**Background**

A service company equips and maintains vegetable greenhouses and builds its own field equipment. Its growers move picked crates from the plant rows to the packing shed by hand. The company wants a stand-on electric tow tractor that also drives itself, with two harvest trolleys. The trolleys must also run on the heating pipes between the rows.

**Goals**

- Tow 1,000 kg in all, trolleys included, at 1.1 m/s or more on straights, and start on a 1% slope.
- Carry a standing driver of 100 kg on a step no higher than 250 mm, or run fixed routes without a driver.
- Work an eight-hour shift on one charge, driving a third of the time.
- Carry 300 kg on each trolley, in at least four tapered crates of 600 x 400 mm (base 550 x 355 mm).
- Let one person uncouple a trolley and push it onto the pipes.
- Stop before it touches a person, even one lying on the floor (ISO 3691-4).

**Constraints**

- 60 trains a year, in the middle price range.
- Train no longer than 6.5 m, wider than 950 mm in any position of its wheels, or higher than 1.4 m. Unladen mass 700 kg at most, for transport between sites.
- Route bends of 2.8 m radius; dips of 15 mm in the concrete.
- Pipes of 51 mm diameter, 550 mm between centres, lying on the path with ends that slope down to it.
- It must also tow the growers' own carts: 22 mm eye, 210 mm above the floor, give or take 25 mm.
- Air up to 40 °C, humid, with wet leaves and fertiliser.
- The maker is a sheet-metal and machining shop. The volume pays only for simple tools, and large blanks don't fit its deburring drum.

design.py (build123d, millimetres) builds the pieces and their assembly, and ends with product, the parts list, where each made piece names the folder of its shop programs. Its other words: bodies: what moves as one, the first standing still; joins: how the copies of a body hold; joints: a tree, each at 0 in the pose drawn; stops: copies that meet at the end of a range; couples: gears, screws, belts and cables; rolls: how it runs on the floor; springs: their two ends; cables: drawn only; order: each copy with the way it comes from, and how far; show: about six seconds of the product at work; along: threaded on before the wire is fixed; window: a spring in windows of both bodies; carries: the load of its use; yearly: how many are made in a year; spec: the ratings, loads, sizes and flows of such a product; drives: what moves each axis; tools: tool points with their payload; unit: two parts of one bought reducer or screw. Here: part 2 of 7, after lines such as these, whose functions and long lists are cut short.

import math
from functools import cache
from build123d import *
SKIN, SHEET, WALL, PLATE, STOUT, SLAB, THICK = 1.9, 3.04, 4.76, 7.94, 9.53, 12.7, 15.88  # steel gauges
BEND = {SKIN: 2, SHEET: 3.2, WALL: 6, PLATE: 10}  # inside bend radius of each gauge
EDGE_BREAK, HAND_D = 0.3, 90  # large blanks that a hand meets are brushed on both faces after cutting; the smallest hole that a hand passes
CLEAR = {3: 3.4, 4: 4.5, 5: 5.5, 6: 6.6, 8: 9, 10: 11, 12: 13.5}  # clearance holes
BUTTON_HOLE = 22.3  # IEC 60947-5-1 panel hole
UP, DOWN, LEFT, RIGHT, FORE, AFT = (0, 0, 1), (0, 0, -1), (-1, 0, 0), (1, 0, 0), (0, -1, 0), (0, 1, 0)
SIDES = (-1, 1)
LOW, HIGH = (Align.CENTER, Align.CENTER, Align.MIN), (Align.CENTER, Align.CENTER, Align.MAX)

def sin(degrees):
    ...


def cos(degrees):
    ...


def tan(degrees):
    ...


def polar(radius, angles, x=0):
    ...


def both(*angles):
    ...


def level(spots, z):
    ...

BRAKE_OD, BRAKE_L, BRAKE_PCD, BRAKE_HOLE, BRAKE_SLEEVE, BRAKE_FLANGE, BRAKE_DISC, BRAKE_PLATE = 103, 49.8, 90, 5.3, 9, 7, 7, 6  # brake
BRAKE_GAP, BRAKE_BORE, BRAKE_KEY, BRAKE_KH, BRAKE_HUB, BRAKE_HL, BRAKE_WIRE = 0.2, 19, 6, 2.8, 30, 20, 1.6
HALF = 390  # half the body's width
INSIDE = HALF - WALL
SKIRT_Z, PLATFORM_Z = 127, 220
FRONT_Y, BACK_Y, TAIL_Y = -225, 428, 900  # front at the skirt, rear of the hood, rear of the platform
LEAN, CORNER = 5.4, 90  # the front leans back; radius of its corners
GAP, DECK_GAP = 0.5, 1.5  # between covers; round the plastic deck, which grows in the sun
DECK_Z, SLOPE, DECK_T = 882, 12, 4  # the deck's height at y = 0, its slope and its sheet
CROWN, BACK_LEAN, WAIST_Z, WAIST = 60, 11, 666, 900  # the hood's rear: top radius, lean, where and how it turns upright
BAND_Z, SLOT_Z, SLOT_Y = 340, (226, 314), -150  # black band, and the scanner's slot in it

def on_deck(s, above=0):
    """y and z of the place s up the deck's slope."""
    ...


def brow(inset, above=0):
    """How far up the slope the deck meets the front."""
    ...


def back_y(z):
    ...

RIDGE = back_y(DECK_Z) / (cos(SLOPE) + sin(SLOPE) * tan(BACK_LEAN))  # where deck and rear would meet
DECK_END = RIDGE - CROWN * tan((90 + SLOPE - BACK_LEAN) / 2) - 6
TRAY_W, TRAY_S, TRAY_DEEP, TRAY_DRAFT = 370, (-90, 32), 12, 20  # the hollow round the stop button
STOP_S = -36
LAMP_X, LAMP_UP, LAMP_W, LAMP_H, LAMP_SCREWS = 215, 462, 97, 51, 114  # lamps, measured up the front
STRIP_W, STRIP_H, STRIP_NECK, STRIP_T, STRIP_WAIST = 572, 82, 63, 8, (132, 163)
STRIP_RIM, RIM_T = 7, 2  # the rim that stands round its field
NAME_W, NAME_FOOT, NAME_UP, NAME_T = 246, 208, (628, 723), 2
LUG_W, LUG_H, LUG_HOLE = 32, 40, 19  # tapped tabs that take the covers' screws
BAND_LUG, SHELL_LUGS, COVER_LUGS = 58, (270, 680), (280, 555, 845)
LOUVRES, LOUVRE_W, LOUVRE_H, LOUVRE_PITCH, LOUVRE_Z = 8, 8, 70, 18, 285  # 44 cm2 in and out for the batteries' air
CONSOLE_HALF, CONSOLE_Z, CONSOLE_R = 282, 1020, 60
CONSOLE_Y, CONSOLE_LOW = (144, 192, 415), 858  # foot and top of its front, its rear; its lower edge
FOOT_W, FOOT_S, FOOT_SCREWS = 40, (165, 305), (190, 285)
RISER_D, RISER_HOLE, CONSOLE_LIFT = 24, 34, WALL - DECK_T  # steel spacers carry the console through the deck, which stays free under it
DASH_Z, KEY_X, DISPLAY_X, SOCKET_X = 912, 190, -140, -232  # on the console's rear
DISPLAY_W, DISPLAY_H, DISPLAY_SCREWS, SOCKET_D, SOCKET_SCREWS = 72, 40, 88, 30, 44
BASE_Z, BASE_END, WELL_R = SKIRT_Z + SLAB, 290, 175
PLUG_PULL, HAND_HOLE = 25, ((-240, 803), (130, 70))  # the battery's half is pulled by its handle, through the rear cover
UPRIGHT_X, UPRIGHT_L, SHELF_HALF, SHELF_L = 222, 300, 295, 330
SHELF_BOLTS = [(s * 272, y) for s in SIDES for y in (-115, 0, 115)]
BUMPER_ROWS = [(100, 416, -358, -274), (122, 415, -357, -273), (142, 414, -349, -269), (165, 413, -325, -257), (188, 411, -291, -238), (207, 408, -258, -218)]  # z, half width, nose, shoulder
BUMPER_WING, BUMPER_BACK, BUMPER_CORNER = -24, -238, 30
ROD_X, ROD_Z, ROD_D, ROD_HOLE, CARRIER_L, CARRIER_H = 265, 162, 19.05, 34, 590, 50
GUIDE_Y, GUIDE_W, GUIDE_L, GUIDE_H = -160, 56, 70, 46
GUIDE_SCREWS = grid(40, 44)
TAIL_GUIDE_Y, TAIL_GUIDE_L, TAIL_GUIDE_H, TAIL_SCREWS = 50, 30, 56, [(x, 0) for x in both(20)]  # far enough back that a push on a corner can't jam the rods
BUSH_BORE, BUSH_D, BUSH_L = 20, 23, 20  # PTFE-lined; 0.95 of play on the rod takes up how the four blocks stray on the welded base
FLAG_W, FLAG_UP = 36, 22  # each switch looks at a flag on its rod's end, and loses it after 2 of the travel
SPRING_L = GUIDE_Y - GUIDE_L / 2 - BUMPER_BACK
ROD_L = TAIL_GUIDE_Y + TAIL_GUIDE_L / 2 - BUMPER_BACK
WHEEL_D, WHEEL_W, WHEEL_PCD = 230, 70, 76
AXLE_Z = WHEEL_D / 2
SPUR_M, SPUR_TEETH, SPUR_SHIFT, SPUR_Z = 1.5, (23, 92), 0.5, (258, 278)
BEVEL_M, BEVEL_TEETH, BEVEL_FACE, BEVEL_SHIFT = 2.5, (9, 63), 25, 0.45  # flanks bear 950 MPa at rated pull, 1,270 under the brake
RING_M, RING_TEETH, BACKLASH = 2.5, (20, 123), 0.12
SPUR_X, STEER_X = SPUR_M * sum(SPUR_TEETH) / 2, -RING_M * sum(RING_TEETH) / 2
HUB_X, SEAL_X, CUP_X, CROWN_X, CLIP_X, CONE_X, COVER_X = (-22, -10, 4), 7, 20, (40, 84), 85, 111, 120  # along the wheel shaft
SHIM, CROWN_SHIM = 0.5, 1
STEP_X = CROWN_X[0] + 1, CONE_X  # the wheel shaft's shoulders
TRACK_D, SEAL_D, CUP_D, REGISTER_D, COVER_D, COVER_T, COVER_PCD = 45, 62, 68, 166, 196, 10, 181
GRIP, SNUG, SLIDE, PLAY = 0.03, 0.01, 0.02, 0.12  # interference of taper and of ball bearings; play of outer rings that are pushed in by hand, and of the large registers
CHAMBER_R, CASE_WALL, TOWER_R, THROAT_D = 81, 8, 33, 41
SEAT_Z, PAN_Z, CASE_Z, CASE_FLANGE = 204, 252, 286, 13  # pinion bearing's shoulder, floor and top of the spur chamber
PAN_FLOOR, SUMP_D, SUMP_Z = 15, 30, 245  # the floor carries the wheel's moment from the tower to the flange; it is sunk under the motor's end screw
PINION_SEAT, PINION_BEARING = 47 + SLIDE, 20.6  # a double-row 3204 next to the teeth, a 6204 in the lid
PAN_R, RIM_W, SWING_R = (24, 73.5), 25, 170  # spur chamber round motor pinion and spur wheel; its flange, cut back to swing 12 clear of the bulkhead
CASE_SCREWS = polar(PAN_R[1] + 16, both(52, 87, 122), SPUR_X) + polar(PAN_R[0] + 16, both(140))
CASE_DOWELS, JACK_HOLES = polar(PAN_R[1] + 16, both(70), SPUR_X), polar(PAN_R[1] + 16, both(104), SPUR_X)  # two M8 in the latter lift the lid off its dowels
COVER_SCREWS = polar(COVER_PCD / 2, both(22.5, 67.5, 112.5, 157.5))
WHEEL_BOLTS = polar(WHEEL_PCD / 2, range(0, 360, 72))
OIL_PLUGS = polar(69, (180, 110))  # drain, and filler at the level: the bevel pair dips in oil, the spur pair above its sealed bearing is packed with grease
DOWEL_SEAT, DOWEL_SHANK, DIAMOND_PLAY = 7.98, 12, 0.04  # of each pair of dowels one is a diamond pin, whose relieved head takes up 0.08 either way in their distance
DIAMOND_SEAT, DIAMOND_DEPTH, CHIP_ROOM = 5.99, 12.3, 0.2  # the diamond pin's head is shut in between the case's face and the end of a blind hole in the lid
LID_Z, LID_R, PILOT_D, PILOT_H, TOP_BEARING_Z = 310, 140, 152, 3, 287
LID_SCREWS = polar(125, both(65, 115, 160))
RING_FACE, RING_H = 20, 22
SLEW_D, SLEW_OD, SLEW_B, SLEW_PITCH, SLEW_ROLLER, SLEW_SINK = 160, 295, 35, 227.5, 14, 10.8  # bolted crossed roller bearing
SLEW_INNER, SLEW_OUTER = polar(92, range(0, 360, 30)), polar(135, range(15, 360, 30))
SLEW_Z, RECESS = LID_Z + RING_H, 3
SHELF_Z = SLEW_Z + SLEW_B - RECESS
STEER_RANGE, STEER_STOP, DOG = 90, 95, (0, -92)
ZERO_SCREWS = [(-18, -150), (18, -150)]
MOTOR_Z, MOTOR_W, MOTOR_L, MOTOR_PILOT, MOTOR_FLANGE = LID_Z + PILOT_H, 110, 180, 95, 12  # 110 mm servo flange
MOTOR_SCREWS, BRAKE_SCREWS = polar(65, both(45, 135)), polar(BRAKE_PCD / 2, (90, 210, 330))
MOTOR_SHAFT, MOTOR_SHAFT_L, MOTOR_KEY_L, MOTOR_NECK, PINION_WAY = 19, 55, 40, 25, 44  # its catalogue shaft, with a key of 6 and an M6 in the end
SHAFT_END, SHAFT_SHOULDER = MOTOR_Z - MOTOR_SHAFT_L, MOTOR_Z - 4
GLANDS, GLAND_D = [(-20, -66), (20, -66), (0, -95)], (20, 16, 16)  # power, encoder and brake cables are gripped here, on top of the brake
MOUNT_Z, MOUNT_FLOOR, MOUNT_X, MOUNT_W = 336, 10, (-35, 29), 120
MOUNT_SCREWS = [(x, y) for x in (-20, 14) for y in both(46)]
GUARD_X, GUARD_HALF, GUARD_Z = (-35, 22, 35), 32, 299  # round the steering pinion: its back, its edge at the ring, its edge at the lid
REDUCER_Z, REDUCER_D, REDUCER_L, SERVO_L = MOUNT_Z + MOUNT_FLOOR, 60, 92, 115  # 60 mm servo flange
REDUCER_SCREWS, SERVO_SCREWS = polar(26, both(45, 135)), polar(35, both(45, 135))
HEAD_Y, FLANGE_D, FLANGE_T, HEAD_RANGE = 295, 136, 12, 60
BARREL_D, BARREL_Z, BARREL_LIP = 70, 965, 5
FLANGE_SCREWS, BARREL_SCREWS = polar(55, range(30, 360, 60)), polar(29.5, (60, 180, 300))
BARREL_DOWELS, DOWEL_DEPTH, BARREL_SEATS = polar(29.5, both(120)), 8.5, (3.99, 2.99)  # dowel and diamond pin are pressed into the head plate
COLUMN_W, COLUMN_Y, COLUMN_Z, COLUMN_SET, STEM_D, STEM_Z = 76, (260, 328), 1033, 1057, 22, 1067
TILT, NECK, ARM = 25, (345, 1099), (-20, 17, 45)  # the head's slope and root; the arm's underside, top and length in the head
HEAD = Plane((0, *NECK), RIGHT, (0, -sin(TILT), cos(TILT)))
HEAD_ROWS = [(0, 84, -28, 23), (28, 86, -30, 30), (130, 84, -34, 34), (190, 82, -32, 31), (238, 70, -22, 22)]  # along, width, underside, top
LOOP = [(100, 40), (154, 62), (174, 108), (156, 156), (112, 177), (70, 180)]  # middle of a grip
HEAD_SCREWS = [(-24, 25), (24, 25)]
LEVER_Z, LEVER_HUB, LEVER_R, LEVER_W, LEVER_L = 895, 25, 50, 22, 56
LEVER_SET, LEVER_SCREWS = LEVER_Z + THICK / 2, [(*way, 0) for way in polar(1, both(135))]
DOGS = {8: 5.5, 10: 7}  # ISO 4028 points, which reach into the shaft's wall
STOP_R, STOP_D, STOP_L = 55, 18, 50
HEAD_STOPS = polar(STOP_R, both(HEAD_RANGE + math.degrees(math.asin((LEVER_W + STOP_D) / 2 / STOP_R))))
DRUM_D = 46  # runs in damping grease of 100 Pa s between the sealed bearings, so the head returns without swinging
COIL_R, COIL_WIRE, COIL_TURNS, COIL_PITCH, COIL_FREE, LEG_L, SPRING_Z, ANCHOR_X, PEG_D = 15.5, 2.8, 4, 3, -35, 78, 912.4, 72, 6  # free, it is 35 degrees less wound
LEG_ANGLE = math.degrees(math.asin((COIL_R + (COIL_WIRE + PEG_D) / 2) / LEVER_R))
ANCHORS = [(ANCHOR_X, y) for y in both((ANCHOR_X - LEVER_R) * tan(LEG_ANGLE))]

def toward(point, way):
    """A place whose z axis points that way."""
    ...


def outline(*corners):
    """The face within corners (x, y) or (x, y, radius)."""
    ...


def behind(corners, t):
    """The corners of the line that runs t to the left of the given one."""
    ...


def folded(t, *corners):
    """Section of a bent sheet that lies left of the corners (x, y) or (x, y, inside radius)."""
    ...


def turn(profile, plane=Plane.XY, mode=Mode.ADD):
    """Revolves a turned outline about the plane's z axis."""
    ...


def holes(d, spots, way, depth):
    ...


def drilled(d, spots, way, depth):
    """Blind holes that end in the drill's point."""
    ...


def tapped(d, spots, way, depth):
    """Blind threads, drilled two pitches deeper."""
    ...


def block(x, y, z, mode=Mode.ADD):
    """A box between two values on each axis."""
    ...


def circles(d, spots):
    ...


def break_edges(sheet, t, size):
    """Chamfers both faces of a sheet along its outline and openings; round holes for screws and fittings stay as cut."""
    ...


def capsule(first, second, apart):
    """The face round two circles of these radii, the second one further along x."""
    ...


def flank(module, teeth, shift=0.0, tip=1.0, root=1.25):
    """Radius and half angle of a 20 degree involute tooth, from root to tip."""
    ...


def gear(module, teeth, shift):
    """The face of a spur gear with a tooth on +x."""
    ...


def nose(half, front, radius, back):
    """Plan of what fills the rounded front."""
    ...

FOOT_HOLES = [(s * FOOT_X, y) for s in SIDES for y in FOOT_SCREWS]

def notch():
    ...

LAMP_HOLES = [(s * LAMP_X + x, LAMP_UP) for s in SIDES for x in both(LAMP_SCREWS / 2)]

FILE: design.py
def hollow(grow):
    """The hollow in the deck, made larger all round by grow."""
    with BuildPart() as dish:
        with BuildSketch(Plane.XY.offset(DECK_T)):
            with Locations((0, sum(TRAY_S) / 2)):
                wider = grow / cos(TRAY_DRAFT) + DECK_T * tan(TRAY_DRAFT)
                RectangleRounded(TRAY_W + 2 * wider, TRAY_S[1] - TRAY_S[0] + 2 * wider, 22 + wider)
        extrude(amount=-DECK_T - TRAY_DEEP - grow, taper=TRAY_DRAFT)
        fillet(dish.edges().group_by(Axis.Z)[0], 3 + grow)
    return dish.part


def deck_sheet(grow, under):
    """All that lies below a face of the formed sheet, grow under its top."""
    with BuildPart() as solid:
        block((-HALF - 10, HALF + 10), (brow(0) - 10, DECK_END + 10), (-under, -grow))
        add(hollow(grow), mode=Mode.SUBTRACT)
        fillet(solid.faces().sort_by(Axis.Z)[-1].inner_wires()[0].edges(), 3 + DECK_T - grow)
    return solid.part


def deck_outline():
    return nose(INSIDE - DECK_GAP, brow(SKIN + DECK_GAP), CORNER, DECK_END)


@cache
def make_deck():
    with BuildPart() as deck:
        add(deck_sheet(0, 30))
        add(deck_sheet(DECK_T, 40), mode=Mode.SUBTRACT)
        with BuildSketch():
            add(deck_outline())
            add(notch(), mode=Mode.SUBTRACT)
            circles(RISER_HOLE, FOOT_HOLES)
            circles(BUTTON_HOLE, [(0, STOP_S)])
        extrude(amount=30, both=True, mode=Mode.INTERSECT)
    return deck.part


def on_back(z):
    """A place on the rear cover's outside."""
    lean = BACK_LEAN * (z > WAIST_Z)
    return Location(Plane((0, back_y(z), z), RIGHT, (0, cos(lean), sin(lean))))


COVER_X_SCREW = INSIDE - LUG_HOLE


def louvres(plane, t):
    """Air slots, too narrow for a finger."""
    slot = [(x * LOUVRE_W / 2, y * LOUVRE_H / 2, LOUVRE_W / 2) for x, y in ((-1, -1), (1, -1), (1, 1), (-1, 1))]
    extrude([plane * Pos(LOUVRE_PITCH * (k - (LOUVRES - 1) / 2), 0) * outline(*slot) for k in range(LOUVRES)], t, -plane.z_dir, mode=Mode.SUBTRACT)


@cache
def make_rear_cover(edge=EDGE_BREAK):
    with BuildPart() as cover:
        with BuildSketch(Plane.YZ):
            add(folded(SKIN, (BACK_Y, PLATFORM_Z + 1), (BACK_Y, WAIST_Z, WAIST - SKIN), (*on_deck(RIDGE), CROWN - SKIN), on_deck(DECK_END + GAP)))
        extrude(amount=INSIDE - 1, both=True)
        with Locations(on_back(CONSOLE_LOW - 2)):  # the console reaches down into this notch
            Box(2 * CONSOLE_HALF + 2, 300, 300, align=(Align.CENTER, Align.MAX, Align.CENTER), mode=Mode.SUBTRACT)
        with Locations(*[on_back(z) * Pos(s * COVER_X_SCREW, 0) for z in COVER_LUGS for s in SIDES]):
            Cylinder((CLEAR[6] + 1) / 2, 4 * SKIN, mode=Mode.SUBTRACT)
        louvres(Plane(on_back(LOUVRE_Z)), SKIN)
        (x, z), size = HAND_HOLE
        with BuildSketch(Plane(on_back(z) * Pos(x, 0))):
            RectangleRounded(*size, 25)
        extrude(amount=-SKIN, mode=Mode.SUBTRACT)
        break_edges(cover.part, SKIN, edge)
    return cover.part


CONSOLE = [(back_y(CONSOLE_LOW) + 1, CONSOLE_LOW), (CONSOLE_Y[2], CONSOLE_LOW), (CONSOLE_Y[2], CONSOLE_Z, CONSOLE_R - SHEET), (CONSOLE_Y[1], CONSOLE_Z),
           on_deck(CONSOLE_Y[0], CONSOLE_LIFT + 2)]
DASH = Plane((0, CONSOLE_Y[2], DASH_Z), LEFT, AFT)
DASH_SCREWS = [(-DISPLAY_X + x, 0) for x in both(DISPLAY_SCREWS / 2)] + [(-SOCKET_X, y) for y in both(SOCKET_SCREWS / 2)]


@cache
def make_console(edge=EDGE_BREAK):
    with BuildPart() as console:
        with BuildSketch(Plane.YZ):
            add(folded(SHEET, *CONSOLE))
        extrude(amount=CONSOLE_HALF, both=True)
        holes(BARREL_D + 0.5, [(0, HEAD_Y, CONSOLE_Z)], DOWN, SHEET)
        holes(CLEAR[5], [(x, HEAD_Y + y, CONSOLE_Z) for x, y in FLANGE_SCREWS], DOWN, SHEET)
        with BuildSketch(DASH):
            with Locations((-KEY_X, 0)):
                Circle(BUTTON_HOLE / 2)
                Rectangle(3.2, 13, align=(Align.CENTER, Align.MIN))
            with Locations((-DISPLAY_X, 0)):
                RectangleRounded(DISPLAY_W + 1, DISPLAY_H + 1, 2)
            with Locations((-SOCKET_X, 0)):
                Circle(SOCKET_D / 2 + 0.25)
            with Locations(*DASH_SCREWS):
                Circle(CLEAR[4] / 2)
        extrude(amount=-SHEET, mode=Mode.SUBTRACT)
        louvres(DASH, SHEET)
        break_edges(console.part, SHEET, edge)
    return console.part


@cache
def make_console_end():
    lip, low, crown, ridge, foot = behind(CONSOLE, SHEET)
    heel = on_deck(DECK_END + 4, CONSOLE_LIFT)
    with BuildPart() as end:
        with BuildSketch():
            add(outline((*low, BEND[SHEET]), (*crown, CONSOLE_R - SHEET), (*ridge, BEND[SHEET]), foot, on_deck(CONSOLE_Y[0] + 4, CONSOLE_LIFT), (*heel, 2), (heel[0], lip[1], 5)))
        extrude(amount=SHEET)
    return end.part


@cache
def make_console_foot():
    with BuildPart() as foot:
        with BuildSketch():
            with Locations((0, sum(FOOT_S) / 2)):
                RectangleRounded(FOOT_W, FOOT_S[1] - FOOT_S[0], 3)
            circles(8, [(0, s) for s in FOOT_SCREWS])
        extrude(amount=SLAB)
    return foot.part


def strip_outline(inset):
    quarter = [(STRIP_WAIST[0], STRIP_NECK / 2, 20), (STRIP_WAIST[1], STRIP_H / 2, 20), (STRIP_W / 2, STRIP_H / 2, 32)]
    right = [(x, -y, r) for x, y, r in quarter] + quarter[::-1]
    face = outline(*right, *[(-x, -y, r) for x, y, r in right])
    return Face(face.wire().offset_2d(-inset)) if inset else face


@cache
def make_lamp_strip():
    with BuildPart() as strip:
        with BuildSketch():
            add(strip_outline(0))
            with Locations(*[(s * LAMP_X, 0) for s in SIDES]):
                RectangleRounded(LAMP_W + 0.6, LAMP_H + 0.6, 4, mode=Mode.SUBTRACT)
        extrude(amount=STRIP_T + RIM_T)
        with BuildSketch(Plane.XY.offset(STRIP_T)):
            add(strip_outline(STRIP_RIM))
        extrude(amount=RIM_T, mode=Mode.SUBTRACT)
        drilled(2.3, [(x, 0, 0) for x, _ in LAMP_HOLES], UP, STRIP_T - 2)
    return strip.part


@cache
def make_name_plate():
    with BuildPart() as plate:
        with BuildSketch():
            add(outline((-NAME_FOOT / 2, NAME_UP[0], 36), (NAME_FOOT / 2, NAME_UP[0], 36), (NAME_W / 2, NAME_UP[1], 1), (-NAME_W / 2, NAME_UP[1], 1)))
        extrude(amount=NAME_T)
    return plate.part


# ---------------------------------------------------------------- bumper
def carrier_blank():
    with BuildPart() as bar:
        with BuildSketch(Plane.XZ.offset(-BUMPER_BACK)):
            with Locations((0, ROD_Z)):
                RectangleRounded(CARRIER_L, CARRIER_H, 5)
        extrude(amount=THICK)
    return bar.part


@cache
def make_bumper_carrier():
    with BuildPart() as carrier:
        add(carrier_blank())
        holes(12, [(s * ROD_X, BUMPER_BACK, ROD_Z) for s in SIDES], FORE, THICK)
    return carrier.part


def bumper_body():
    with BuildPart() as bumper:
        for z, half, tip, shoulder in BUMPER_ROWS:
            wing = BUMPER_WING - (z - BUMPER_ROWS[0][0]) * tan(1)
            with BuildSketch(Plane.XY.offset(z)) as plan:
                with BuildLine():
                    ThreePointArc((-half, shoulder), (0, tip), (half, shoulder))
                    Polyline((half, shoulder), (half, wing), (-half, wing), (-half, shoulder))
                make_face()
                fillet(plan.vertices().group_by(Axis.Y)[0], BUMPER_CORNER)
        loft()
        with BuildSketch(Plane.XY.offset(BUMPER_ROWS[0][0] - 1)):
            add(nose(HALF + 2, BUMPER_BACK, CORNER + 2, 0))
        extrude(amount=BAND_Z, mode=Mode.SUBTRACT)
    return bumper.part


@cache
def make_bumper():
    with BuildPart() as bumper:
        add(bumper_body())
        add(carrier_blank(), mode=Mode.SUBTRACT)
    return bumper.part


ROD_THREAD, ROD_RELIEF, RELIEF_D = 15, 3.15, 9.4
BUMPER_ROD = [(0, -ROD_THREAD), (12, -ROD_THREAD, 1), (12, -ROD_RELIEF), (RELIEF_D, -ROD_RELIEF), (RELIEF_D, 0), (ROD_D, 0, 0.5), (ROD_D, ROD_L, 1), (0, ROD_L)]


@cache
def make_bumper_rod():
    with BuildPart() as rod:
        turn(BUMPER_ROD)
        tapped(8, [(0, 0, ROD_L)], DOWN, 13)
        holes(5, [(-ROD_D / 2, 0, 12)], RIGHT, ROD_D)  # for a tommy bar
    return rod.part


@cache
def make_rod_flag():  # its foot runs just over the base plate, so it can't turn away from the switch
    low, half = BASE_Z + 2 - ROD_Z, FLAG_W / 2
    with BuildPart() as flag:
        with BuildSketch():
            add(outline((-half, low, 2), (half, low, 2), (half, FLAG_UP + 12, 8), (-half, FLAG_UP + 12, 8)))
            circles(CLEAR[8], [(0, 0)])
        extrude(amount=SHEET)
    return flag.part


def guide_block(length, high, screws):
    with BuildPart() as guide:
        Box(GUIDE_W, length, high, align=LOW)
        holes(BUSH_D, [(0, -length / 2, ROD_Z - BASE_Z)], AFT, length)
        holes(CLEAR[6], level(screws, 0), UP, high)
    return guide.part


@cache
def make_bumper_guide():
    return guide_block(GUIDE_L, GUIDE_H, GUIDE_SCREWS)


SWITCH_HOLE = (0, -TAIL_GUIDE_L / 2, ROD_Z - BASE_Z + FLAG_UP)


@cache
def make_tail_guide():
    with BuildPart() as guide:
        add(guide_block(TAIL_GUIDE_L, TAIL_GUIDE_H, TAIL_SCREWS))
        holes(12, [SWITCH_HOLE], AFT, TAIL_GUIDE_L)
    return guide.part


def coil(outer, wire, length):
    with BuildPart() as spring:
        turn([(outer - 2 * wire, 0), (outer, 0), (outer, length), (outer - 2 * wire, length)])
    return spring.part


BUMPER_SPRING = {"outer": 28, "wire": 2.5, "active_coils": 5, "free_length": 51, "fitted_length": SPRING_L, "ends": "closed"}


@cache
def make_bumper_spring():
    return coil(BUMPER_SPRING["outer"], BUMPER_SPRING["wire"], SPRING_L)


# ---------------------------------------------------------------- steered drive unit
AXLE = Plane((0, 0, AXLE_Z), UP, RIGHT)  # z runs along the wheel shaft
PINION_AXIS = Plane((SPUR_X, 0, 0))
KEYS = {5: (5, 20, 3), 6: (6, 20, 3.5), 10: (8, 40, 5)}  # DIN 6885 by width: height, length, depth in the shaft
SPUR_MID, CROWN_MID, MOTOR_KEY_Z = sum(SPUR_Z) / 2, (STEP_X[0] + CROWN_X[1]) / 2, SHAFT_END + 3 + MOTOR_KEY_L / 2
DRUM_R, FLANGE_R = CHAMBER_R + CASE_WALL, COVER_D / 2


def keyseat(width, d, z, length=0):
    """A shaft's keyway, on +x."""
    length, depth = length or KEYS[width][1], KEYS[width][2]
    extrude(Plane.YZ.offset(d / 2 - depth) * Pos(0, z) * outline(*[(x, y, width / 2) for x, y in ((-width / 2, -length / 2), (width / 2, -length / 2), (width / 2, length / 2), (-width / 2, length / 2))]),
            depth + 1, RIGHT, mode=Mode.SUBTRACT)


def keyway_top(width, d):
    return d / 2 + KEYS[width][0] - KEYS[width][2] + 0.3


def keyway(width, d, z):
    """A hub's keyway, on +x."""
    block((0, keyway_top(width, d)), both(width / 2), z, Mode.SUBTRACT)


def key(width, length=0):
    height, length = KEYS[width][0], length or KEYS[width][1]
    with BuildPart() as part:
        with BuildSketch(Plane.YZ):
            SlotOverall(length - 0.1, width, 90)
        extrude(amount=height)
    return part.part


def drafted(z, reach=120):
    """Section across the parting of what lies between two heights, both faces drafted 2 degrees."""
    rise = reach * tan(2)
    return outline((0, z[0]), (reach, z[0] + rise), (reach, z[1] - rise), (0, z[1]), (-reach, z[1] - rise), (-reach, z[0] + rise))


def pan(grow, z):
    """The spur chamber's plan, made wider by grow, between two drafted faces."""
    with BuildPart() as part:
        with BuildSketch(Plane.XY.offset(z[0])):
            add(capsule(PAN_R[0] + grow, PAN_R[1] + grow, SPUR_X))
            Circle(SWING_R, mode=Mode.INTERSECT)
        extrude(amount=z[1] - z[0])
        with BuildSketch(Plane.YZ):
            add(drafted(z))
        extrude(amount=250, both=True, mode=Mode.INTERSECT)
    return part.part


def between_ends(x):
    """Keeps what lies between two drafted ends on the wheel shaft."""
    extrude(Plane((0, 0, AXLE_Z), AFT, DOWN) * drafted(x), 120, both=True, mode=Mode.INTERSECT)


def inside_corners(part):
    faces = {}
    for face in part.faces():
        for edge in face.edges():
            faces.setdefault(edge, []).append(face.normal_at(edge @ 0.5))
    return [edge for edge, (a, *b) in faces.items() if b and a.dot(b[0]) < 0.9 and part.is_inside(edge @ 0.5 + (a - b[0]).normalized() * 0.3)]


def case_outside(stock):
    """The casting without its core, with that much stock on the three joint faces."""
    with BuildPart() as case:
        turn([(0, -2), (74, -2), (86, 25), (2 * DRUM_R, 46), (2 * DRUM_R, 99), (2 * FLANGE_R, 103), (2 * FLANGE_R, COVER_X + 10), (0, COVER_X + 10)], AXLE)
        between_ends((SEAL_X - stock - 1.5, COVER_X + stock + 3.5))
        with Locations((SPUR_X, 0, AXLE_Z)):
            Cylinder(TOWER_R, PAN_Z - AXLE_Z, align=LOW)
        with BuildSketch(Plane.XY.offset(AXLE_Z)):  # ribs from the drum up to the spur chamber
            add(outline((SPUR_X - 7, 0), (SPUR_X - 4, -74, 3), (SPUR_X + 4, -74, 3), (SPUR_X + 7, 0), (SPUR_X + 4, 74, 3), (SPUR_X - 4, 74, 3)))
        extrude(amount=PAN_Z - AXLE_Z)
        add(pan(CASE_WALL, (PAN_Z - PAN_FLOOR, CASE_Z)))
        add(pan(RIM_W, (CASE_Z - CASE_FLANGE - 2, CASE_Z + stock + 3.5)))
        fillet(inside_corners(case.part), 3)
    return case.part


def case_core(prints):
    """The cored room; its prints stand out by that much."""
    with BuildPart() as core:
        turn([(0, -prints), (SEAL_D - 6, -prints), (SEAL_D - 6, CUP_X + 16), (72, CUP_X + 18), (2 * CHAMBER_R, 53), (2 * CHAMBER_R, COVER_X + 2 * prints), (0, COVER_X + 2 * prints)], AXLE)
        between_ends((SEAL_X - prints, COVER_X + prints))
        with Locations((SPUR_X, 0, AXLE_Z)):
            Cylinder(THROAT_D / 2, CASE_Z - AXLE_Z, align=LOW)
        fillet(core.edges().filter_by(GeomType.CIRCLE).filter_by(lambda e: abs(e.center().X - 53) < 0.01), 6)
        chamber = pan(0, (PAN_Z, CASE_Z + prints))
        add(chamber.fillet(2.5, chamber.edges().filter_by(lambda e: e.bounding_box().max.Z < PAN_Z + 5 and abs(e.bounding_box().size.Y) > 1)))
        turn([(0, SUMP_Z), (SUMP_D, SUMP_Z, 2), (SUMP_D, CASE_Z), (0, CASE_Z)])
    return core.part

@cache
def make_gear_case():
    with BuildPart() as case:
        add(case_outside(0))
        with BuildSketch(Plane.XZ):  # the three joint faces are milled
            add(outline((SEAL_X, 0), (COVER_X, 0), (COVER_X, PAN_Z - 20), (200, PAN_Z - 20), (200, CASE_Z), (-60, CASE_Z), (-60, PAN_Z - 20), (SEAL_X, PAN_Z - 20)))
        extrude(amount=120, both=True, mode=Mode.INTERSECT)
        add(case_core(10), mode=Mode.SUBTRACT)
        turn([(0, 0), (SEAL_D, 0), (SEAL_D, CUP_X), (0, CUP_X)], AXLE, Mode.SUBTRACT)
        turn([(0, CUP_X), (CUP_D - GRIP, CUP_X), (CUP_D - GRIP, CUP_X + 16), (CUP_D + 4, CUP_X + 18), (0, CUP_X + 18)], AXLE, Mode.SUBTRACT)
        turn([(0, CONE_X - 1), (REGISTER_D, CONE_X - 1), (REGISTER_D, COVER_X - 1), (REGISTER_D + 2, COVER_X), (0, COVER_X)], AXLE, Mode.SUBTRACT)
        turn([(0, SEAT_Z), (PINION_SEAT, SEAT_Z), (PINION_SEAT, PAN_Z - 1), (PINION_SEAT + 6, PAN_Z + 2), (0, PAN_Z + 2)], PINION_AXIS, Mode.SUBTRACT)
        tapped(6, [AXLE.from_local_coords((x, y, COVER_X)) for x, y in COVER_SCREWS], LEFT, 12)
        holes(8, level(CASE_SCREWS, CASE_Z), DOWN, CASE_FLANGE + 3)
        holes(DOWEL_SEAT, level(CASE_DOWELS[:1], CASE_Z), DOWN, CASE_FLANGE + 3)
        holes(DIAMOND_SEAT, level(CASE_DOWELS[1:], CASE_Z), DOWN, CASE_FLANGE + 3)
    return case.part


CUP_BACK = CONE_X + 16.25  # taper roller bearing 30205
CASE_COVER = [(0, CUP_BACK + 4), (44, CUP_BACK + 4), (44, CUP_BACK + SHIM), (52 + SLIDE, CUP_BACK + SHIM), (52 + SLIDE, CONE_X, 0.6), (REGISTER_D - PLAY, CONE_X, 0.8), (REGISTER_D - PLAY, CONE_X + 2.5), (REGISTER_D - 4.8, CONE_X + 2.5),
              (REGISTER_D - 4.8, CONE_X + 6.5), (REGISTER_D - PLAY, CONE_X + 6.5), (REGISTER_D - PLAY, COVER_X), (COVER_D, COVER_X, 0.5), (COVER_D, COVER_X + COVER_T, 1.5), (80, COVER_X + COVER_T), (70, CUP_BACK + 10),
              (0, CUP_BACK + 10)]


@cache
def make_case_cover():
    with BuildPart() as cover:
        turn(CASE_COVER)
        holes(CLEAR[6], level(COVER_SCREWS, COVER_X), UP, COVER_T)
        holes(12, level(OIL_PLUGS, CONE_X), UP, COVER_X + COVER_T - CONE_X)
    return cover.part


LID_SEAT = TOP_BEARING_Z + 14 + SHIM


def lid_outline():
    with BuildSketch() as plan:
        Circle(LID_R)
        with Locations((SPUR_X, 0)):
            Circle(PAN_R[1] + RIM_W)
        fillet(plan.vertices().filter_by(lambda v: abs(v.Y) > 1), 20)
        Circle(SWING_R, mode=Mode.INTERSECT)
    return plan.sketch


@cache
def make_case_lid():
    with BuildPart() as lid:
        with BuildSketch(Plane.XY.offset(CASE_Z)):
            add(lid_outline())
        extrude(amount=LID_Z - CASE_Z)
        with Locations((0, 0, LID_Z)):  # pilot for the steering ring
            Cylinder((PILOT_D - PLAY) / 2, PILOT_H, align=LOW)
        holes(MOTOR_PILOT, [(0, 0, MOTOR_Z)], DOWN, 4)
        holes(PINION_WAY, [(0, 0, MOTOR_Z)], DOWN, MOTOR_Z - CASE_Z)
        turn([(0, CASE_Z), (PINION_SEAT + 2, CASE_Z), (PINION_SEAT, CASE_Z + 1), (PINION_SEAT, LID_SEAT), (0, LID_SEAT)], PINION_AXIS, Mode.SUBTRACT)
        holes(41, [(SPUR_X, 0, CASE_Z)], UP, TOP_BEARING_Z + 18.5 - CASE_Z)
        holes(CLEAR[8], level(CASE_SCREWS, CASE_Z), UP, 30)
        holes(15, level(CASE_SCREWS, LID_Z - 10), UP, 30)
        holes(CLEAR[10], level(LID_SCREWS, CASE_Z), UP, 30)
        holes(8, level(CASE_DOWELS[:1] + JACK_HOLES, CASE_Z), UP, 30)
        drilled(7.8, level(CASE_DOWELS[1:], CASE_Z), UP, DIAMOND_DEPTH + CHIP_ROOM)
        holes(8, level(CASE_DOWELS[1:], CASE_Z), UP, DIAMOND_DEPTH)
        tapped(8, level(MOTOR_SCREWS, MOTOR_Z), DOWN, 15)
    return lid.part


WHEEL_SHAFT = [(0, HUB_X[0]), (44.97, HUB_X[0], 1), (44.97, HUB_X[1]), (98, HUB_X[1], 0.5), (98, HUB_X[2], 1), (TRACK_D, HUB_X[2]), (TRACK_D, CUP_X, 1), (40 + GRIP, CUP_X), (40 + GRIP, STEP_X[0], 0.8),
               (35, STEP_X[0]), (35, CLIP_X), (33, CLIP_X), (33, CLIP_X + 1.6), (35, CLIP_X + 1.6), (35, STEP_X[1], 0.5), (25 + GRIP, STEP_X[1]), (25 + GRIP, CUP_BACK, 0.8), (0, CUP_BACK)]


@cache
def make_wheel_shaft():
    with BuildPart() as shaft:
        turn(WHEEL_SHAFT)
        keyseat(10, 35, CROWN_MID)
        holes(10, level(WHEEL_BOLTS, HUB_X[1]), UP, HUB_X[2] - HUB_X[1])
    return shaft.part


PINION_TIP, SPUR_TIP = (SPUR_M * (teeth + 2 + 2 * shift) for teeth, shift in zip(SPUR_TEETH, (SPUR_SHIFT, -SPUR_SHIFT)))
STEER_TIP, RING_TIP = (RING_M * (teeth + 2) for teeth in RING_TEETH)
PINION_Z, STEER_Z = (SHAFT_END - 1, SPUR_Z[1] + 1), (LID_Z - 1, LID_Z + RING_FACE + 1)
MOTOR_PINION = [(MOTOR_SHAFT, PINION_Z[0], 0.5), (PINION_TIP, PINION_Z[0], 0.5), (PINION_TIP, PINION_Z[1], 0.5), (31, PINION_Z[1]), (31, SHAFT_SHOULDER, 0.5), (MOTOR_SHAFT, SHAFT_SHOULDER, 0.5)]
STEERING_PINION = [(16, STEER_Z[0], 0.5), (STEER_TIP, STEER_Z[0], 0.5), (STEER_TIP, STEER_Z[1], 0.5), (16, STEER_Z[1], 0.5)]
SPUR_WHEEL = [(20, SPUR_Z[0], 0.5), (SPUR_TIP, SPUR_Z[0], 0.5), (SPUR_TIP, SPUR_Z[1], 0.5), (40, SPUR_Z[1]), (28, TOP_BEARING_Z - 1), (28, TOP_BEARING_Z), (20, TOP_BEARING_Z, 0.5)]
STEERING_RING = [(PILOT_D, LID_Z, 0.8), (RING_TIP, LID_Z, 0.5), (RING_TIP, LID_Z + RING_FACE, 0.5), (212, LID_Z + RING_FACE), (212, SLEW_Z), (SLEW_D - 0.03, SLEW_Z), (SLEW_D - 0.03, SLEW_Z + 5, 0.8), (PILOT_D, SLEW_Z + 5, 0.5)]
SPACER_Z = SEAT_Z + PINION_BEARING
PINION_SPACER = [(20.1, SPACER_Z, 0.4), (27, SPACER_Z, 0.4), (27, SPUR_Z[0], 0.4), (20.1, SPUR_Z[0], 0.4)]


def toothed(profile, module, teeth, shift=0):
    heights = [c[1] for c in profile]
    with BuildPart() as wheel:
        turn(profile)
        with BuildSketch(Plane.XY.offset(min(heights) - 1)):
            Circle(module * (teeth / 2 + 2))
            add(gear(module, teeth, shift), mode=Mode.SUBTRACT)
        extrude(amount=max(heights) - min(heights) + 2, mode=Mode.SUBTRACT)
    return wheel.part


@cache
def make_motor_pinion():
    with BuildPart() as pinion:
        add(toothed(MOTOR_PINION, SPUR_M, SPUR_TEETH[0], SPUR_SHIFT))
        keyway(6, MOTOR_SHAFT, (0, MOTOR_Z))
    return pinion.part


@cache
def make_spur_wheel():
    with BuildPart() as wheel:
        add(toothed(SPUR_WHEEL, SPUR_M, SPUR_TEETH[1], -SPUR_SHIFT))
        keyway(6, 20, (0, LID_Z))
    return wheel.part


@cache
def make_pinion_spacer():
    with BuildPart() as spacer:
        turn(PINION_SPACER)
    return spacer.part


@cache
def make_steering_pinion():
    with BuildPart() as pinion:
        add(toothed(STEERING_PINION, RING_M, RING_TEETH[0]))
        keyway(5, 16, (0, SHELF_Z))
    return pinion.part


@cache
def make_steering_ring():
    with BuildPart() as ring:
        add(toothed(STEERING_RING, RING_M, RING_TEETH[1]))
        holes(CLEAR[10], level(SLEW_INNER, LID_Z), UP, RING_H)
        holes(18, level(SLEW_INNER, LID_Z), UP, 11)
        holes(10, level(LID_SCREWS, LID_Z), UP, RING_FACE)
    return ring.part


MOUNT_HOLES = [(STEER_X + x, y) for x, y in MOUNT_SCREWS]
SHELF_RELIEF = SLEW_PITCH + SLEW_ROLLER + 3


@cache
def make_drive_shelf():
    wide = STEER_STOP + math.degrees(math.asin(8 / -DOG[1]))  # the dog's head meets the ends of this sector
    with BuildPart() as shelf:
        with BuildSketch():
            RectangleRounded(2 * SHELF_HALF, SHELF_L, 15)
            circles(2 * 82, [(0, 0)])
            circles(REDUCER_D + 3, [(STEER_X, 0)])
            with Locations((STEER_X + REDUCER_D / 2 - 2, 0)):
                Rectangle(16, 30, mode=Mode.SUBTRACT)
            with BuildLine():
                ends = polar(104, (270 - wide, 270, 270 + wide))
                ThreePointArc(*ends)
                Polyline(ends[0], (0, 0), ends[2])
            make_face(mode=Mode.SUBTRACT)
            circles(CLEAR[12], SHELF_BOLTS)
            circles(CLEAR[8] + 1, MOUNT_HOLES)  # play sets the backlash
            circles(10, SLEW_OUTER)
            circles(6, ZERO_SCREWS)
        extrude(amount=THICK)
        holes(SLEW_OD + PLAY, [(0, 0, 0)], UP, RECESS)
        holes(SHELF_RELIEF, [(0, 0, 0)], UP, RECESS + 1)
    return shelf.part


@cache
def make_reducer_mount():
    with BuildPart() as mount:
        block(MOUNT_X, both(MOUNT_W / 2), (MOUNT_Z, SHELF_Z))
        block(MOUNT_X, both(REDUCER_D / 2 + 1), (REDUCER_Z, SHELF_Z), Mode.SUBTRACT)
        holes(40, [(0, 0, MOUNT_Z)], UP, MOUNT_FLOOR)
        holes(CLEAR[5], level(REDUCER_SCREWS, MOUNT_Z), UP, MOUNT_FLOOR)
        holes(9, level(REDUCER_SCREWS, MOUNT_Z), UP, 5)
        holes(8, level(MOUNT_SCREWS, MOUNT_Z), UP, SHELF_Z - MOUNT_Z)
    return mount.part


@cache
def make_pinion_guard():
    back, edge, tongue = GUARD_X
    hat = [(MOUNT_W / 2 - 2, MOUNT_Z), (GUARD_HALF, MOUNT_Z), (GUARD_HALF, GUARD_Z)]
    with BuildPart() as guard:
        with BuildSketch(Plane.YZ.offset(back + 4)):
            add(folded(SKIN, *hat, *[(-y, z) for y, z in hat[::-1]]))
        extrude(amount=tongue - back - 4)
        with BuildSketch(Plane.XZ):
            add(folded(SKIN, (0, GUARD_Z), (back, GUARD_Z), (back, MOUNT_Z - 2)))
        extrude(amount=GUARD_HALF - 4, both=True)
        block((edge, tongue), both(MOUNT_W), (LID_Z - 2, MOUNT_Z), Mode.SUBTRACT)
        holes(CLEAR[8], level(MOUNT_SCREWS[:2], MOUNT_Z), DOWN, SKIN)
    return guard.part


@cache
def make_switch_bracket():
    with BuildPart() as bracket:
        with BuildSketch():
            add(outline((-30, -162, 6), (30, -162, 6), (30, -135, 6), (13, DOG[1] + 12, 11), (-13, DOG[1] + 12, 11), (-30, -135, 6)))
            circles(12, [DOG])
            circles(CLEAR[6], ZERO_SCREWS)
        extrude(amount=WALL)
    return bracket.part


# Bought bevel set, drawn about the cones' apex.
BEVEL_R = BEVEL_M * math.hypot(*BEVEL_TEETH) / 2
BEVEL_ANGLE = math.degrees(math.atan2(*BEVEL_TEETH))


def on_cone(cone, height, part=1):
    """Diameter and z of the place that stands height over the pitch cone, at that part of the cone's length."""
    return 2 * part * (BEVEL_R * sin(cone) + height * cos(cone)), part * (BEVEL_R * cos(cone) - height * sin(cone))


def bevel_gaps(teeth, cone, shift, start):
    virtual = teeth / cos(cone)
    pitch, along = BEVEL_M * virtual / 2, Vector(sin(cone), 0, cos(cone))
    side = [(r - pitch, (180 / virtual - half) / cos(cone)) for r, half in flank(BEVEL_M, virtual, shift, 0.95, 1.05)]
    side = side if teeth < 40 else side[::len(side) - 1]
    rays = []
    for height, angle in side + [(side[-1][0] + 2, 0)] + [(h, -a) for h, a in side[::-1]]:
        d, z = on_cone(cone, height)
        rays.append(Vector(*polar(d / 2, [angle])[0], z))
    gap = Solid.make_loft([Wire.make_polygon([p * (reach / p.dot(along)) for p in rays]) for reach in (BEVEL_R - BEVEL_FACE - 3, BEVEL_R + 3)], ruled=True)
    return [gap.rotate(Axis.Z, start + 360 * k / teeth) for k in range(teeth)]


BEVEL_TOE = 1 - BEVEL_FACE / BEVEL_R


@cache
def make_bevel_pinion():
    tip, seat, clip = BEVEL_M * (0.85 + BEVEL_SHIFT), SEAT_Z - SHIM - AXLE_Z, TOP_BEARING_Z + 14 - AXLE_Z
    heel = on_cone(BEVEL_ANGLE, tip)
    with BuildPart() as pinion:
        turn([(0, on_cone(BEVEL_ANGLE, tip, BEVEL_TOE)[1]), on_cone(BEVEL_ANGLE, tip, BEVEL_TOE), heel, (heel[0], seat), (20.01, seat), (20.01, clip), (19, clip), (19, clip + 1.3), (20, clip + 1.3), (20, clip + 3, 0.5), (0, clip + 3)])
        add(bevel_gaps(BEVEL_TEETH[0], BEVEL_ANGLE, BEVEL_SHIFT, 180 + 180 / BEVEL_TEETH[0]), mode=Mode.SUBTRACT)
        keyseat(6, 20, SPUR_MID + 1 - AXLE_Z)
    return pinion.part


@cache
def make_crown_wheel():
    cone, tip, hub = 90 - BEVEL_ANGLE, BEVEL_M * (0.85 - BEVEL_SHIFT), [SPUR_X - x for x in CROWN_X]
    with BuildPart() as crown:
        turn([(35, hub[1], 0.5), (52, hub[1], 1), (52, 14), on_cone(cone, -9, BEVEL_TOE), on_cone(cone, tip, BEVEL_TOE), on_cone(cone, tip), on_cone(cone, -14), (64, 31), (49, 37), (49, hub[0]),
              (40.5, hub[0]), (40.5, hub[0] - 2), (35, hub[0] - 2)])
        add(bevel_gaps(BEVEL_TEETH[1], cone, -BEVEL_SHIFT, 0), mode=Mode.SUBTRACT)
        keyway(10, 35, hub)
    return crown.part


def spun(*profile):
    with BuildPart() as part:
        turn(profile)
    return part.part


@cache
def make_drive_wheel_centre():
    half = WHEEL_W / 2
    with BuildPart() as centre:
        turn([(45, HUB_X[0]), (172, HUB_X[0]), (180, -half), (194, -half), (194, half), (182, half), (178, HUB_X[1]), (45, HUB_X[1], 1)])
        holes(CLEAR[10], level(WHEEL_BOLTS, HUB_X[0]), UP, 20)
    return centre.part


def tread(d, rim, width, edge):
    with BuildPart() as tyre:
        Cylinder(d / 2, width)
        fillet(tyre.edges().filter_by(GeomType.CIRCLE), edge)
        Cylinder(rim / 2, width, mode=Mode.SUBTRACT)
    return tyre.part


MOTOR_TOP = MOTOR_Z + MOTOR_L
MOTOR_PLUGS = level(GLANDS[:2], MOTOR_TOP - 10)  # power, encoder


@cache
def make_traction_motor_case():
    with BuildPart() as case:
        with BuildSketch(Plane.XY.offset(MOTOR_Z)):
            Rectangle(MOTOR_W, MOTOR_W)
            Circle(75, mode=Mode.INTERSECT)
        extrude(amount=MOTOR_L)
        holes(24, level(polar(68, both(45, 135)), MOTOR_Z + MOTOR_FLANGE), UP, MOTOR_L)  # room for the screws
        holes(CLEAR[8], level(MOTOR_SCREWS, MOTOR_Z), UP, MOTOR_FLANGE)
        turn([(0, MOTOR_Z - 3), (MOTOR_PILOT - 0.03, MOTOR_Z - 3, 0.5), (MOTOR_PILOT - 0.03, MOTOR_Z), (0, MOTOR_Z)])
        block((-34, 34), (-78, -MOTOR_W / 2), (MOTOR_TOP - 60, MOTOR_TOP - 24))  # terminal box
        with Locations(*MOTOR_PLUGS):
            Cylinder(10, 14, align=HIGH)
        turn([(0, MOTOR_Z - 3), (MOTOR_NECK + 0.1, MOTOR_Z - 3), (MOTOR_NECK + 0.1, MOTOR_Z + 22), (56, MOTOR_Z + 22), (56, MOTOR_TOP - 32), (20.1, MOTOR_TOP - 32), (20.1, MOTOR_TOP), (0, MOTOR_TOP)], mode=Mode.SUBTRACT)
        holes(5, level(BRAKE_SCREWS, MOTOR_TOP), DOWN, 14)
    return case.part


BRAKE_KEY_Z = MOTOR_TOP + BRAKE_FLANGE + BRAKE_HL / 2 + 1


@cache
def make_traction_motor_rotor():
    with BuildPart() as rotor:
        turn([(0, SHAFT_END), (MOTOR_SHAFT, SHAFT_END, 0.5), (MOTOR_SHAFT, SHAFT_SHOULDER), (MOTOR_NECK, SHAFT_SHOULDER), (MOTOR_NECK, MOTOR_Z + 22.1), (55, MOTOR_Z + 22.1), (55, MOTOR_TOP - 32.1),
              (20, MOTOR_TOP - 32.1), (20, MOTOR_TOP + BRAKE_FLANGE), (19, MOTOR_TOP + BRAKE_FLANGE), (19, BRAKE_KEY_Z + 13, 0.5), (0, BRAKE_KEY_Z + 13)])
        keyseat(6, MOTOR_SHAFT, MOTOR_KEY_Z, MOTOR_KEY_L)
        keyseat(6, 19, BRAKE_KEY_Z)
        holes(6, [(0, 0, SHAFT_END)], UP, 16)
    return rotor.part


BRAKE_TOP = MOTOR_TOP + BRAKE_L


@cache
def make_cable_bracket():
    with BuildPart() as bracket:
        with BuildSketch():
            add(outline((-53, 53, 45), (-53, -30, 30), (-37, -82, 16), (0, -120, 18), (37, -82, 16), (53, -30, 30), (53, 53, 45)))
            circles(CLEAR[5], BRAKE_SCREWS)
            for d, spot in zip(GLAND_D, GLANDS):
                circles(d, [spot])
        extrude(amount=WALL)
    return bracket.part


SERVO_Z, REDUCER_MID = REDUCER_Z + REDUCER_L, REDUCER_Z + 36
SERVO_KEY_Z = SERVO_Z - 17
SERVO_PLUGS = [(0, 38, SERVO_Z + SERVO_L - 40), (0, 38, SERVO_Z + SERVO_L - 14)]  # power, encoder


@cache
def make_reducer_housing():
    with BuildPart() as housing:
        turn([(0, REDUCER_Z - 3), (39.97, REDUCER_Z - 3, 0.4), (39.97, REDUCER_Z), (REDUCER_D, REDUCER_Z, 0.5), (REDUCER_D, SERVO_Z - 30), (0, SERVO_Z - 30)])
        with BuildSketch(Plane.XY.offset(SERVO_Z)):
            RectangleRounded(REDUCER_D, REDUCER_D, 5)
        extrude(amount=-30)
        turn([(0, REDUCER_Z - 3), (20.1, REDUCER_Z - 3), (20.1, REDUCER_Z + 16), (44, REDUCER_Z + 16), (44, SERVO_Z - 34), (26.1, SERVO_Z - 34), (26.1, SERVO_Z - 4), (50, SERVO_Z - 4), (50, SERVO_Z), (0, SERVO_Z)], mode=Mode.SUBTRACT)
        holes(5, level(REDUCER_SCREWS, REDUCER_Z), UP, 10)
        holes(5, level(SERVO_SCREWS, SERVO_Z), DOWN, 12)
    return housing.part


@cache
def make_reducer_output():
    with BuildPart() as output:
        turn([(0, LID_Z - 0.5), (16, LID_Z - 0.5, 0.4), (16, LID_Z + RING_FACE + 1), (20, LID_Z + RING_FACE + 1), (20, REDUCER_Z + 16.1), (43.8, REDUCER_Z + 16.1), (43.8, REDUCER_MID), (0, REDUCER_MID)])
        keyseat(5, 16, LID_Z + RING_FACE / 2 + 0.5)
        holes(5, [(0, 0, LID_Z - 0.5)], UP, 12)
    return output.part


@cache
def make_reducer_input():
    with BuildPart() as sun:
        turn([(0, REDUCER_MID + 0.2), (43.8, REDUCER_MID + 0.2), (43.8, SERVO_Z - 34.1), (26, SERVO_Z - 34.1), (26, SERVO_Z - 5), (14, SERVO_Z - 5, 0.5), (14, SERVO_Z - 31), (0, SERVO_Z - 31)])
        keyway(5, 14, (SERVO_Z - 31, SERVO_Z))
    return sun.part


@cache
def make_steering_motor_case():
    with BuildPart() as case:
        with BuildSketch(Plane.XY.offset(SERVO_Z)):
            RectangleRounded(REDUCER_D, REDUCER_D, 5)
        extrude(amount=SERVO_L)
        holes(16, level(polar(37.5, both(45, 135)), SERVO_Z + 7), UP, SERVO_L)
        holes(CLEAR[5], level(SERVO_SCREWS, SERVO_Z), UP, 7)
        turn([(0, SERVO_Z - 3), (49.97, SERVO_Z - 3, 0.4), (49.97, SERVO_Z), (0, SERVO_Z)])
        with Locations(*[toward(p, AFT) for p in SERVO_PLUGS]):
            Cylinder(8, 9, align=HIGH)
        turn([(0, SERVO_Z - 3), (14.1, SERVO_Z - 3), (14.1, SERVO_Z + 14), (31, SERVO_Z + 14), (31, SERVO_Z + 76), (14.1, SERVO_Z + 76), (14.1, SERVO_Z + 91), (0, SERVO_Z + 91)], mode=Mode.SUBTRACT)
    return case.part


@cache
def make_steering_motor_rotor():
    with BuildPart() as rotor:
        turn([(0, SERVO_Z - 30), (14, SERVO_Z - 30, 0.5), (14, SERVO_Z + 14.1), (30, SERVO_Z + 14.1), (30, SERVO_Z + 75.9), (14, SERVO_Z + 75.9), (14, SERVO_Z + 90), (0, SERVO_Z + 90)])
        keyseat(5, 14, SERVO_KEY_Z)
    return rotor.part


@cache
def make_slewing_outer_ring():
    track, middle = SLEW_ROLLER * 0.707, SLEW_B / 2
    with BuildPart() as ring:
        turn([(SLEW_PITCH + 0.5, 0), (SLEW_OD, 0, 1.5), (SLEW_OD, SLEW_B, 1.5), (SLEW_PITCH + 0.5, SLEW_B), (SLEW_PITCH + 0.5, middle + track), (SLEW_PITCH + 0.5 + 2 * track, middle), (SLEW_PITCH + 0.5, middle - track)])
        holes(CLEAR[10], level(SLEW_OUTER, 0), UP, SLEW_B)
        holes(17.5, level(SLEW_OUTER, 0), UP, SLEW_SINK)
    return ring.part


@cache
def make_slewing_inner_ring():
    track, middle = SLEW_ROLLER * 0.707, SLEW_B / 2
    with BuildPart() as ring:
        turn([(SLEW_D, 0, 1.5), (SLEW_PITCH - 0.5, 0), (SLEW_PITCH - 0.5, middle - track), (SLEW_PITCH + 0.3, middle - track), (SLEW_PITCH + 0.3 + 2 * track, middle), (SLEW_PITCH + 0.3, middle + track), (SLEW_PITCH - 0.5, middle + track),
              (SLEW_PITCH - 0.5, SLEW_B), (SLEW_D, SLEW_B, 1.5)])
        holes(10, level(SLEW_INNER, 0), UP, SLEW_B)
    return ring.part


# ---------------------------------------------------------------- control head
HOUSING_TOP = CONSOLE_Z + FLANGE_T
HEAD_HOUSING = [(47 - SNUG, BARREL_Z, 0.5), (BARREL_D, BARREL_Z, 1), (BARREL_D, CONSOLE_Z), (FLANGE_D, CONSOLE_Z, 0.5), (FLANGE_D, HOUSING_TOP, 2.5), (41, HOUSING_TOP, 0.5),
                (41, HOUSING_TOP - BARREL_LIP), (47 - SNUG, HOUSING_TOP - BARREL_LIP)]
HEAD_BEARINGS = (BARREL_Z, HOUSING_TOP - BARREL_LIP - 12)  # two sealed 6005
HEAD_COLLAR = BARREL_Z + 12, HEAD_BEARINGS[1] - SHIM
DRUM_Z = HEAD_COLLAR[0] + 3, HEAD_COLLAR[1] - 3
HEAD_SHAFT = [(14, LEVER_Z - 3, 1), (24.97, LEVER_Z - 3, 0.6), (24.97, BARREL_Z - 2), (25.01, BARREL_Z - 1), (25.01, HEAD_COLLAR[0]), (30, HEAD_COLLAR[0], 0.3), (30, DRUM_Z[0]), (DRUM_D, DRUM_Z[0], 0.5),
              (DRUM_D, DRUM_Z[1], 0.5), (30, DRUM_Z[1]), (30, HEAD_COLLAR[1], 0.3), (25.01, HEAD_COLLAR[1]),
              (25.01, COLUMN_Z, 0.4), (STEM_D - 0.03, COLUMN_Z), (STEM_D - 0.03, STEM_Z, 0.6), (14, STEM_Z, 1)]


@cache
def make_head_housing():
    with BuildPart() as housing:
        turn(HEAD_HOUSING)
        tapped(5, level(FLANGE_SCREWS, CONSOLE_Z), UP, 8)
        tapped(5, level(BARREL_SCREWS, BARREL_Z), UP, 11)
        drilled(3.8, level(BARREL_DOWELS, BARREL_Z), UP, DOWEL_DEPTH)
        holes(4, level(BARREL_DOWELS, BARREL_Z), UP, DOWEL_DEPTH)
    return housing.part


@cache
def make_head_shaft():
    with BuildPart() as shaft:
        turn(HEAD_SHAFT)
        holes(DOGS[10] + 0.1, [(-STEM_D, 0, COLUMN_SET)], RIGHT, 2 * STEM_D)
        for way in LEVER_SCREWS:
            holes(DOGS[8] + 0.1, [(0, 0, LEVER_SET)], way, LEVER_HUB)
    return shaft.part


@cache
def make_head_plate():
    with BuildPart() as plate:
        with BuildSketch():
            with Locations(Location((ANCHOR_X, 0), 180)):
                add(capsule(22, STOP_R + 14, ANCHOR_X))
            circles(41, [(0, 0)])
            circles(CLEAR[5], BARREL_SCREWS)
            for d, spot in zip(BARREL_SEATS, BARREL_DOWELS):
                circles(d, [spot])
            circles(10, HEAD_STOPS)
            circles(PEG_D, ANCHORS)
        extrude(amount=SLAB)
    return plate.part


@cache
def make_head_lever():
    with BuildPart() as lever:
        with BuildSketch():
            Circle(LEVER_HUB)
            with Locations((LEVER_L / 2, 0)):
                SlotCenterToCenter(LEVER_L, LEVER_W)
            circles(25, [(0, 0)])
            circles(PEG_D, [(LEVER_R, 0)])
        extrude(amount=THICK)
        for way in LEVER_SCREWS:
            holes(8, [(0, 0, THICK / 2)], way, LEVER_HUB + 1)
    return lever.part


COIL_ANGLE = 360 * COIL_TURNS + 180 + 2 * LEG_ANGLE
COIL_H = COIL_PITCH * COIL_ANGLE / 360
LEGS = [(Vector(COIL_R * sin(LEG_ANGLE), -s * COIL_R * cos(LEG_ANGLE), z), Vector(cos(LEG_ANGLE), s * sin(LEG_ANGLE))) for s, z in zip(SIDES, (0, COIL_H))]  # where each leaves the coil, and its way
LEG_TIPS = [root + way * LEG_L for root, way in LEGS]
LEG_RESTS = [root + way * (LEVER_R * cos(LEG_ANGLE) + (x - LEVER_R) / cos(LEG_ANGLE)) for (root, way), x in zip(LEGS, (LEVER_R, ANCHOR_X))]  # on the lever's pin, and on an anchor


@cache
def make_centring_spring():
    with BuildPart() as spring:
        with Locations((0, 0, -COIL_WIRE / 2 - 0.05)):
            add(coil(2 * COIL_R + COIL_WIRE + 0.1, COIL_WIRE + 0.1, COIL_H + COIL_WIRE + 0.1))
        with Locations(*[toward(root, way) for root, way in LEGS]):
            Cylinder(COIL_WIRE / 2, LEG_L, align=LOW)
    return spring.part


def on_head(s, above=0):
    return NECK[0] + s * cos(TILT) - above * sin(TILT), NECK[1] + s * sin(TILT) + above * cos(TILT)


def on_arm(y, above):
    y0, z0 = on_head(0, above)
    return y, z0 + (y - y0) * tan(TILT)


COLUMN = [(COLUMN_Y[0], COLUMN_Z, 1), (COLUMN_Y[1], COLUMN_Z, 1), (*on_arm(COLUMN_Y[1], ARM[0]), 12), (*on_head(ARM[2], ARM[0]), 2), (*on_head(ARM[2], ARM[1]), 2), (*on_arm(COLUMN_Y[0], ARM[1]), 3)]
STEM_BORE, CABLE_WAY = STEM_Z - COLUMN_Z + 10, ARM[2] + (NECK[0] - HEAD_Y) / cos(TILT) - 3


@cache
def make_column():
    with BuildPart() as column:
        with BuildSketch(Plane.YZ):
            add(outline(*COLUMN))
        extrude(amount=COLUMN_W / 2, both=True)
        drilled(STEM_D - 0.5, [(0, HEAD_Y, COLUMN_Z)], UP, STEM_BORE)
        holes(STEM_D, [(0, HEAD_Y, COLUMN_Z)], UP, STEM_BORE)
        holes(10, [(-COLUMN_W / 2, HEAD_Y, COLUMN_SET)], RIGHT, COLUMN_W)
        drilled(12, [(0, *on_head(ARM[2], 1))], -HEAD.y_dir, CABLE_WAY)  # cable way
        tapped(8, [(x, *on_head(s, ARM[0])) for x, s in HEAD_SCREWS], HEAD.z_dir, 18)
    return column.part


# The tiller head is sold as a unit: body, two loop grips, thumb rockers, horn and belly buttons.
@cache
def head_core():
    with BuildPart() as core:
        for s, width, low, top in HEAD_ROWS:
            with BuildSketch(Plane.XZ.offset(-s)):
                with Locations((0, (low + top) / 2)):
                    RectangleRounded(width, top - low, 11)
        loft()
        for side in SIDES:  # shoulders that run out into the grips
            for x, s, wide, high in ((20, 62, 108, 52), (55, 50, 70, 46), (80, 42, 48, 41), (*LOOP[0], 39, 37)):
                with BuildSketch(Plane.YZ.offset(side * x)):
                    with Locations((s, 0)):
                        RectangleRounded(wide, high, 17)
            loft()
    return core.part
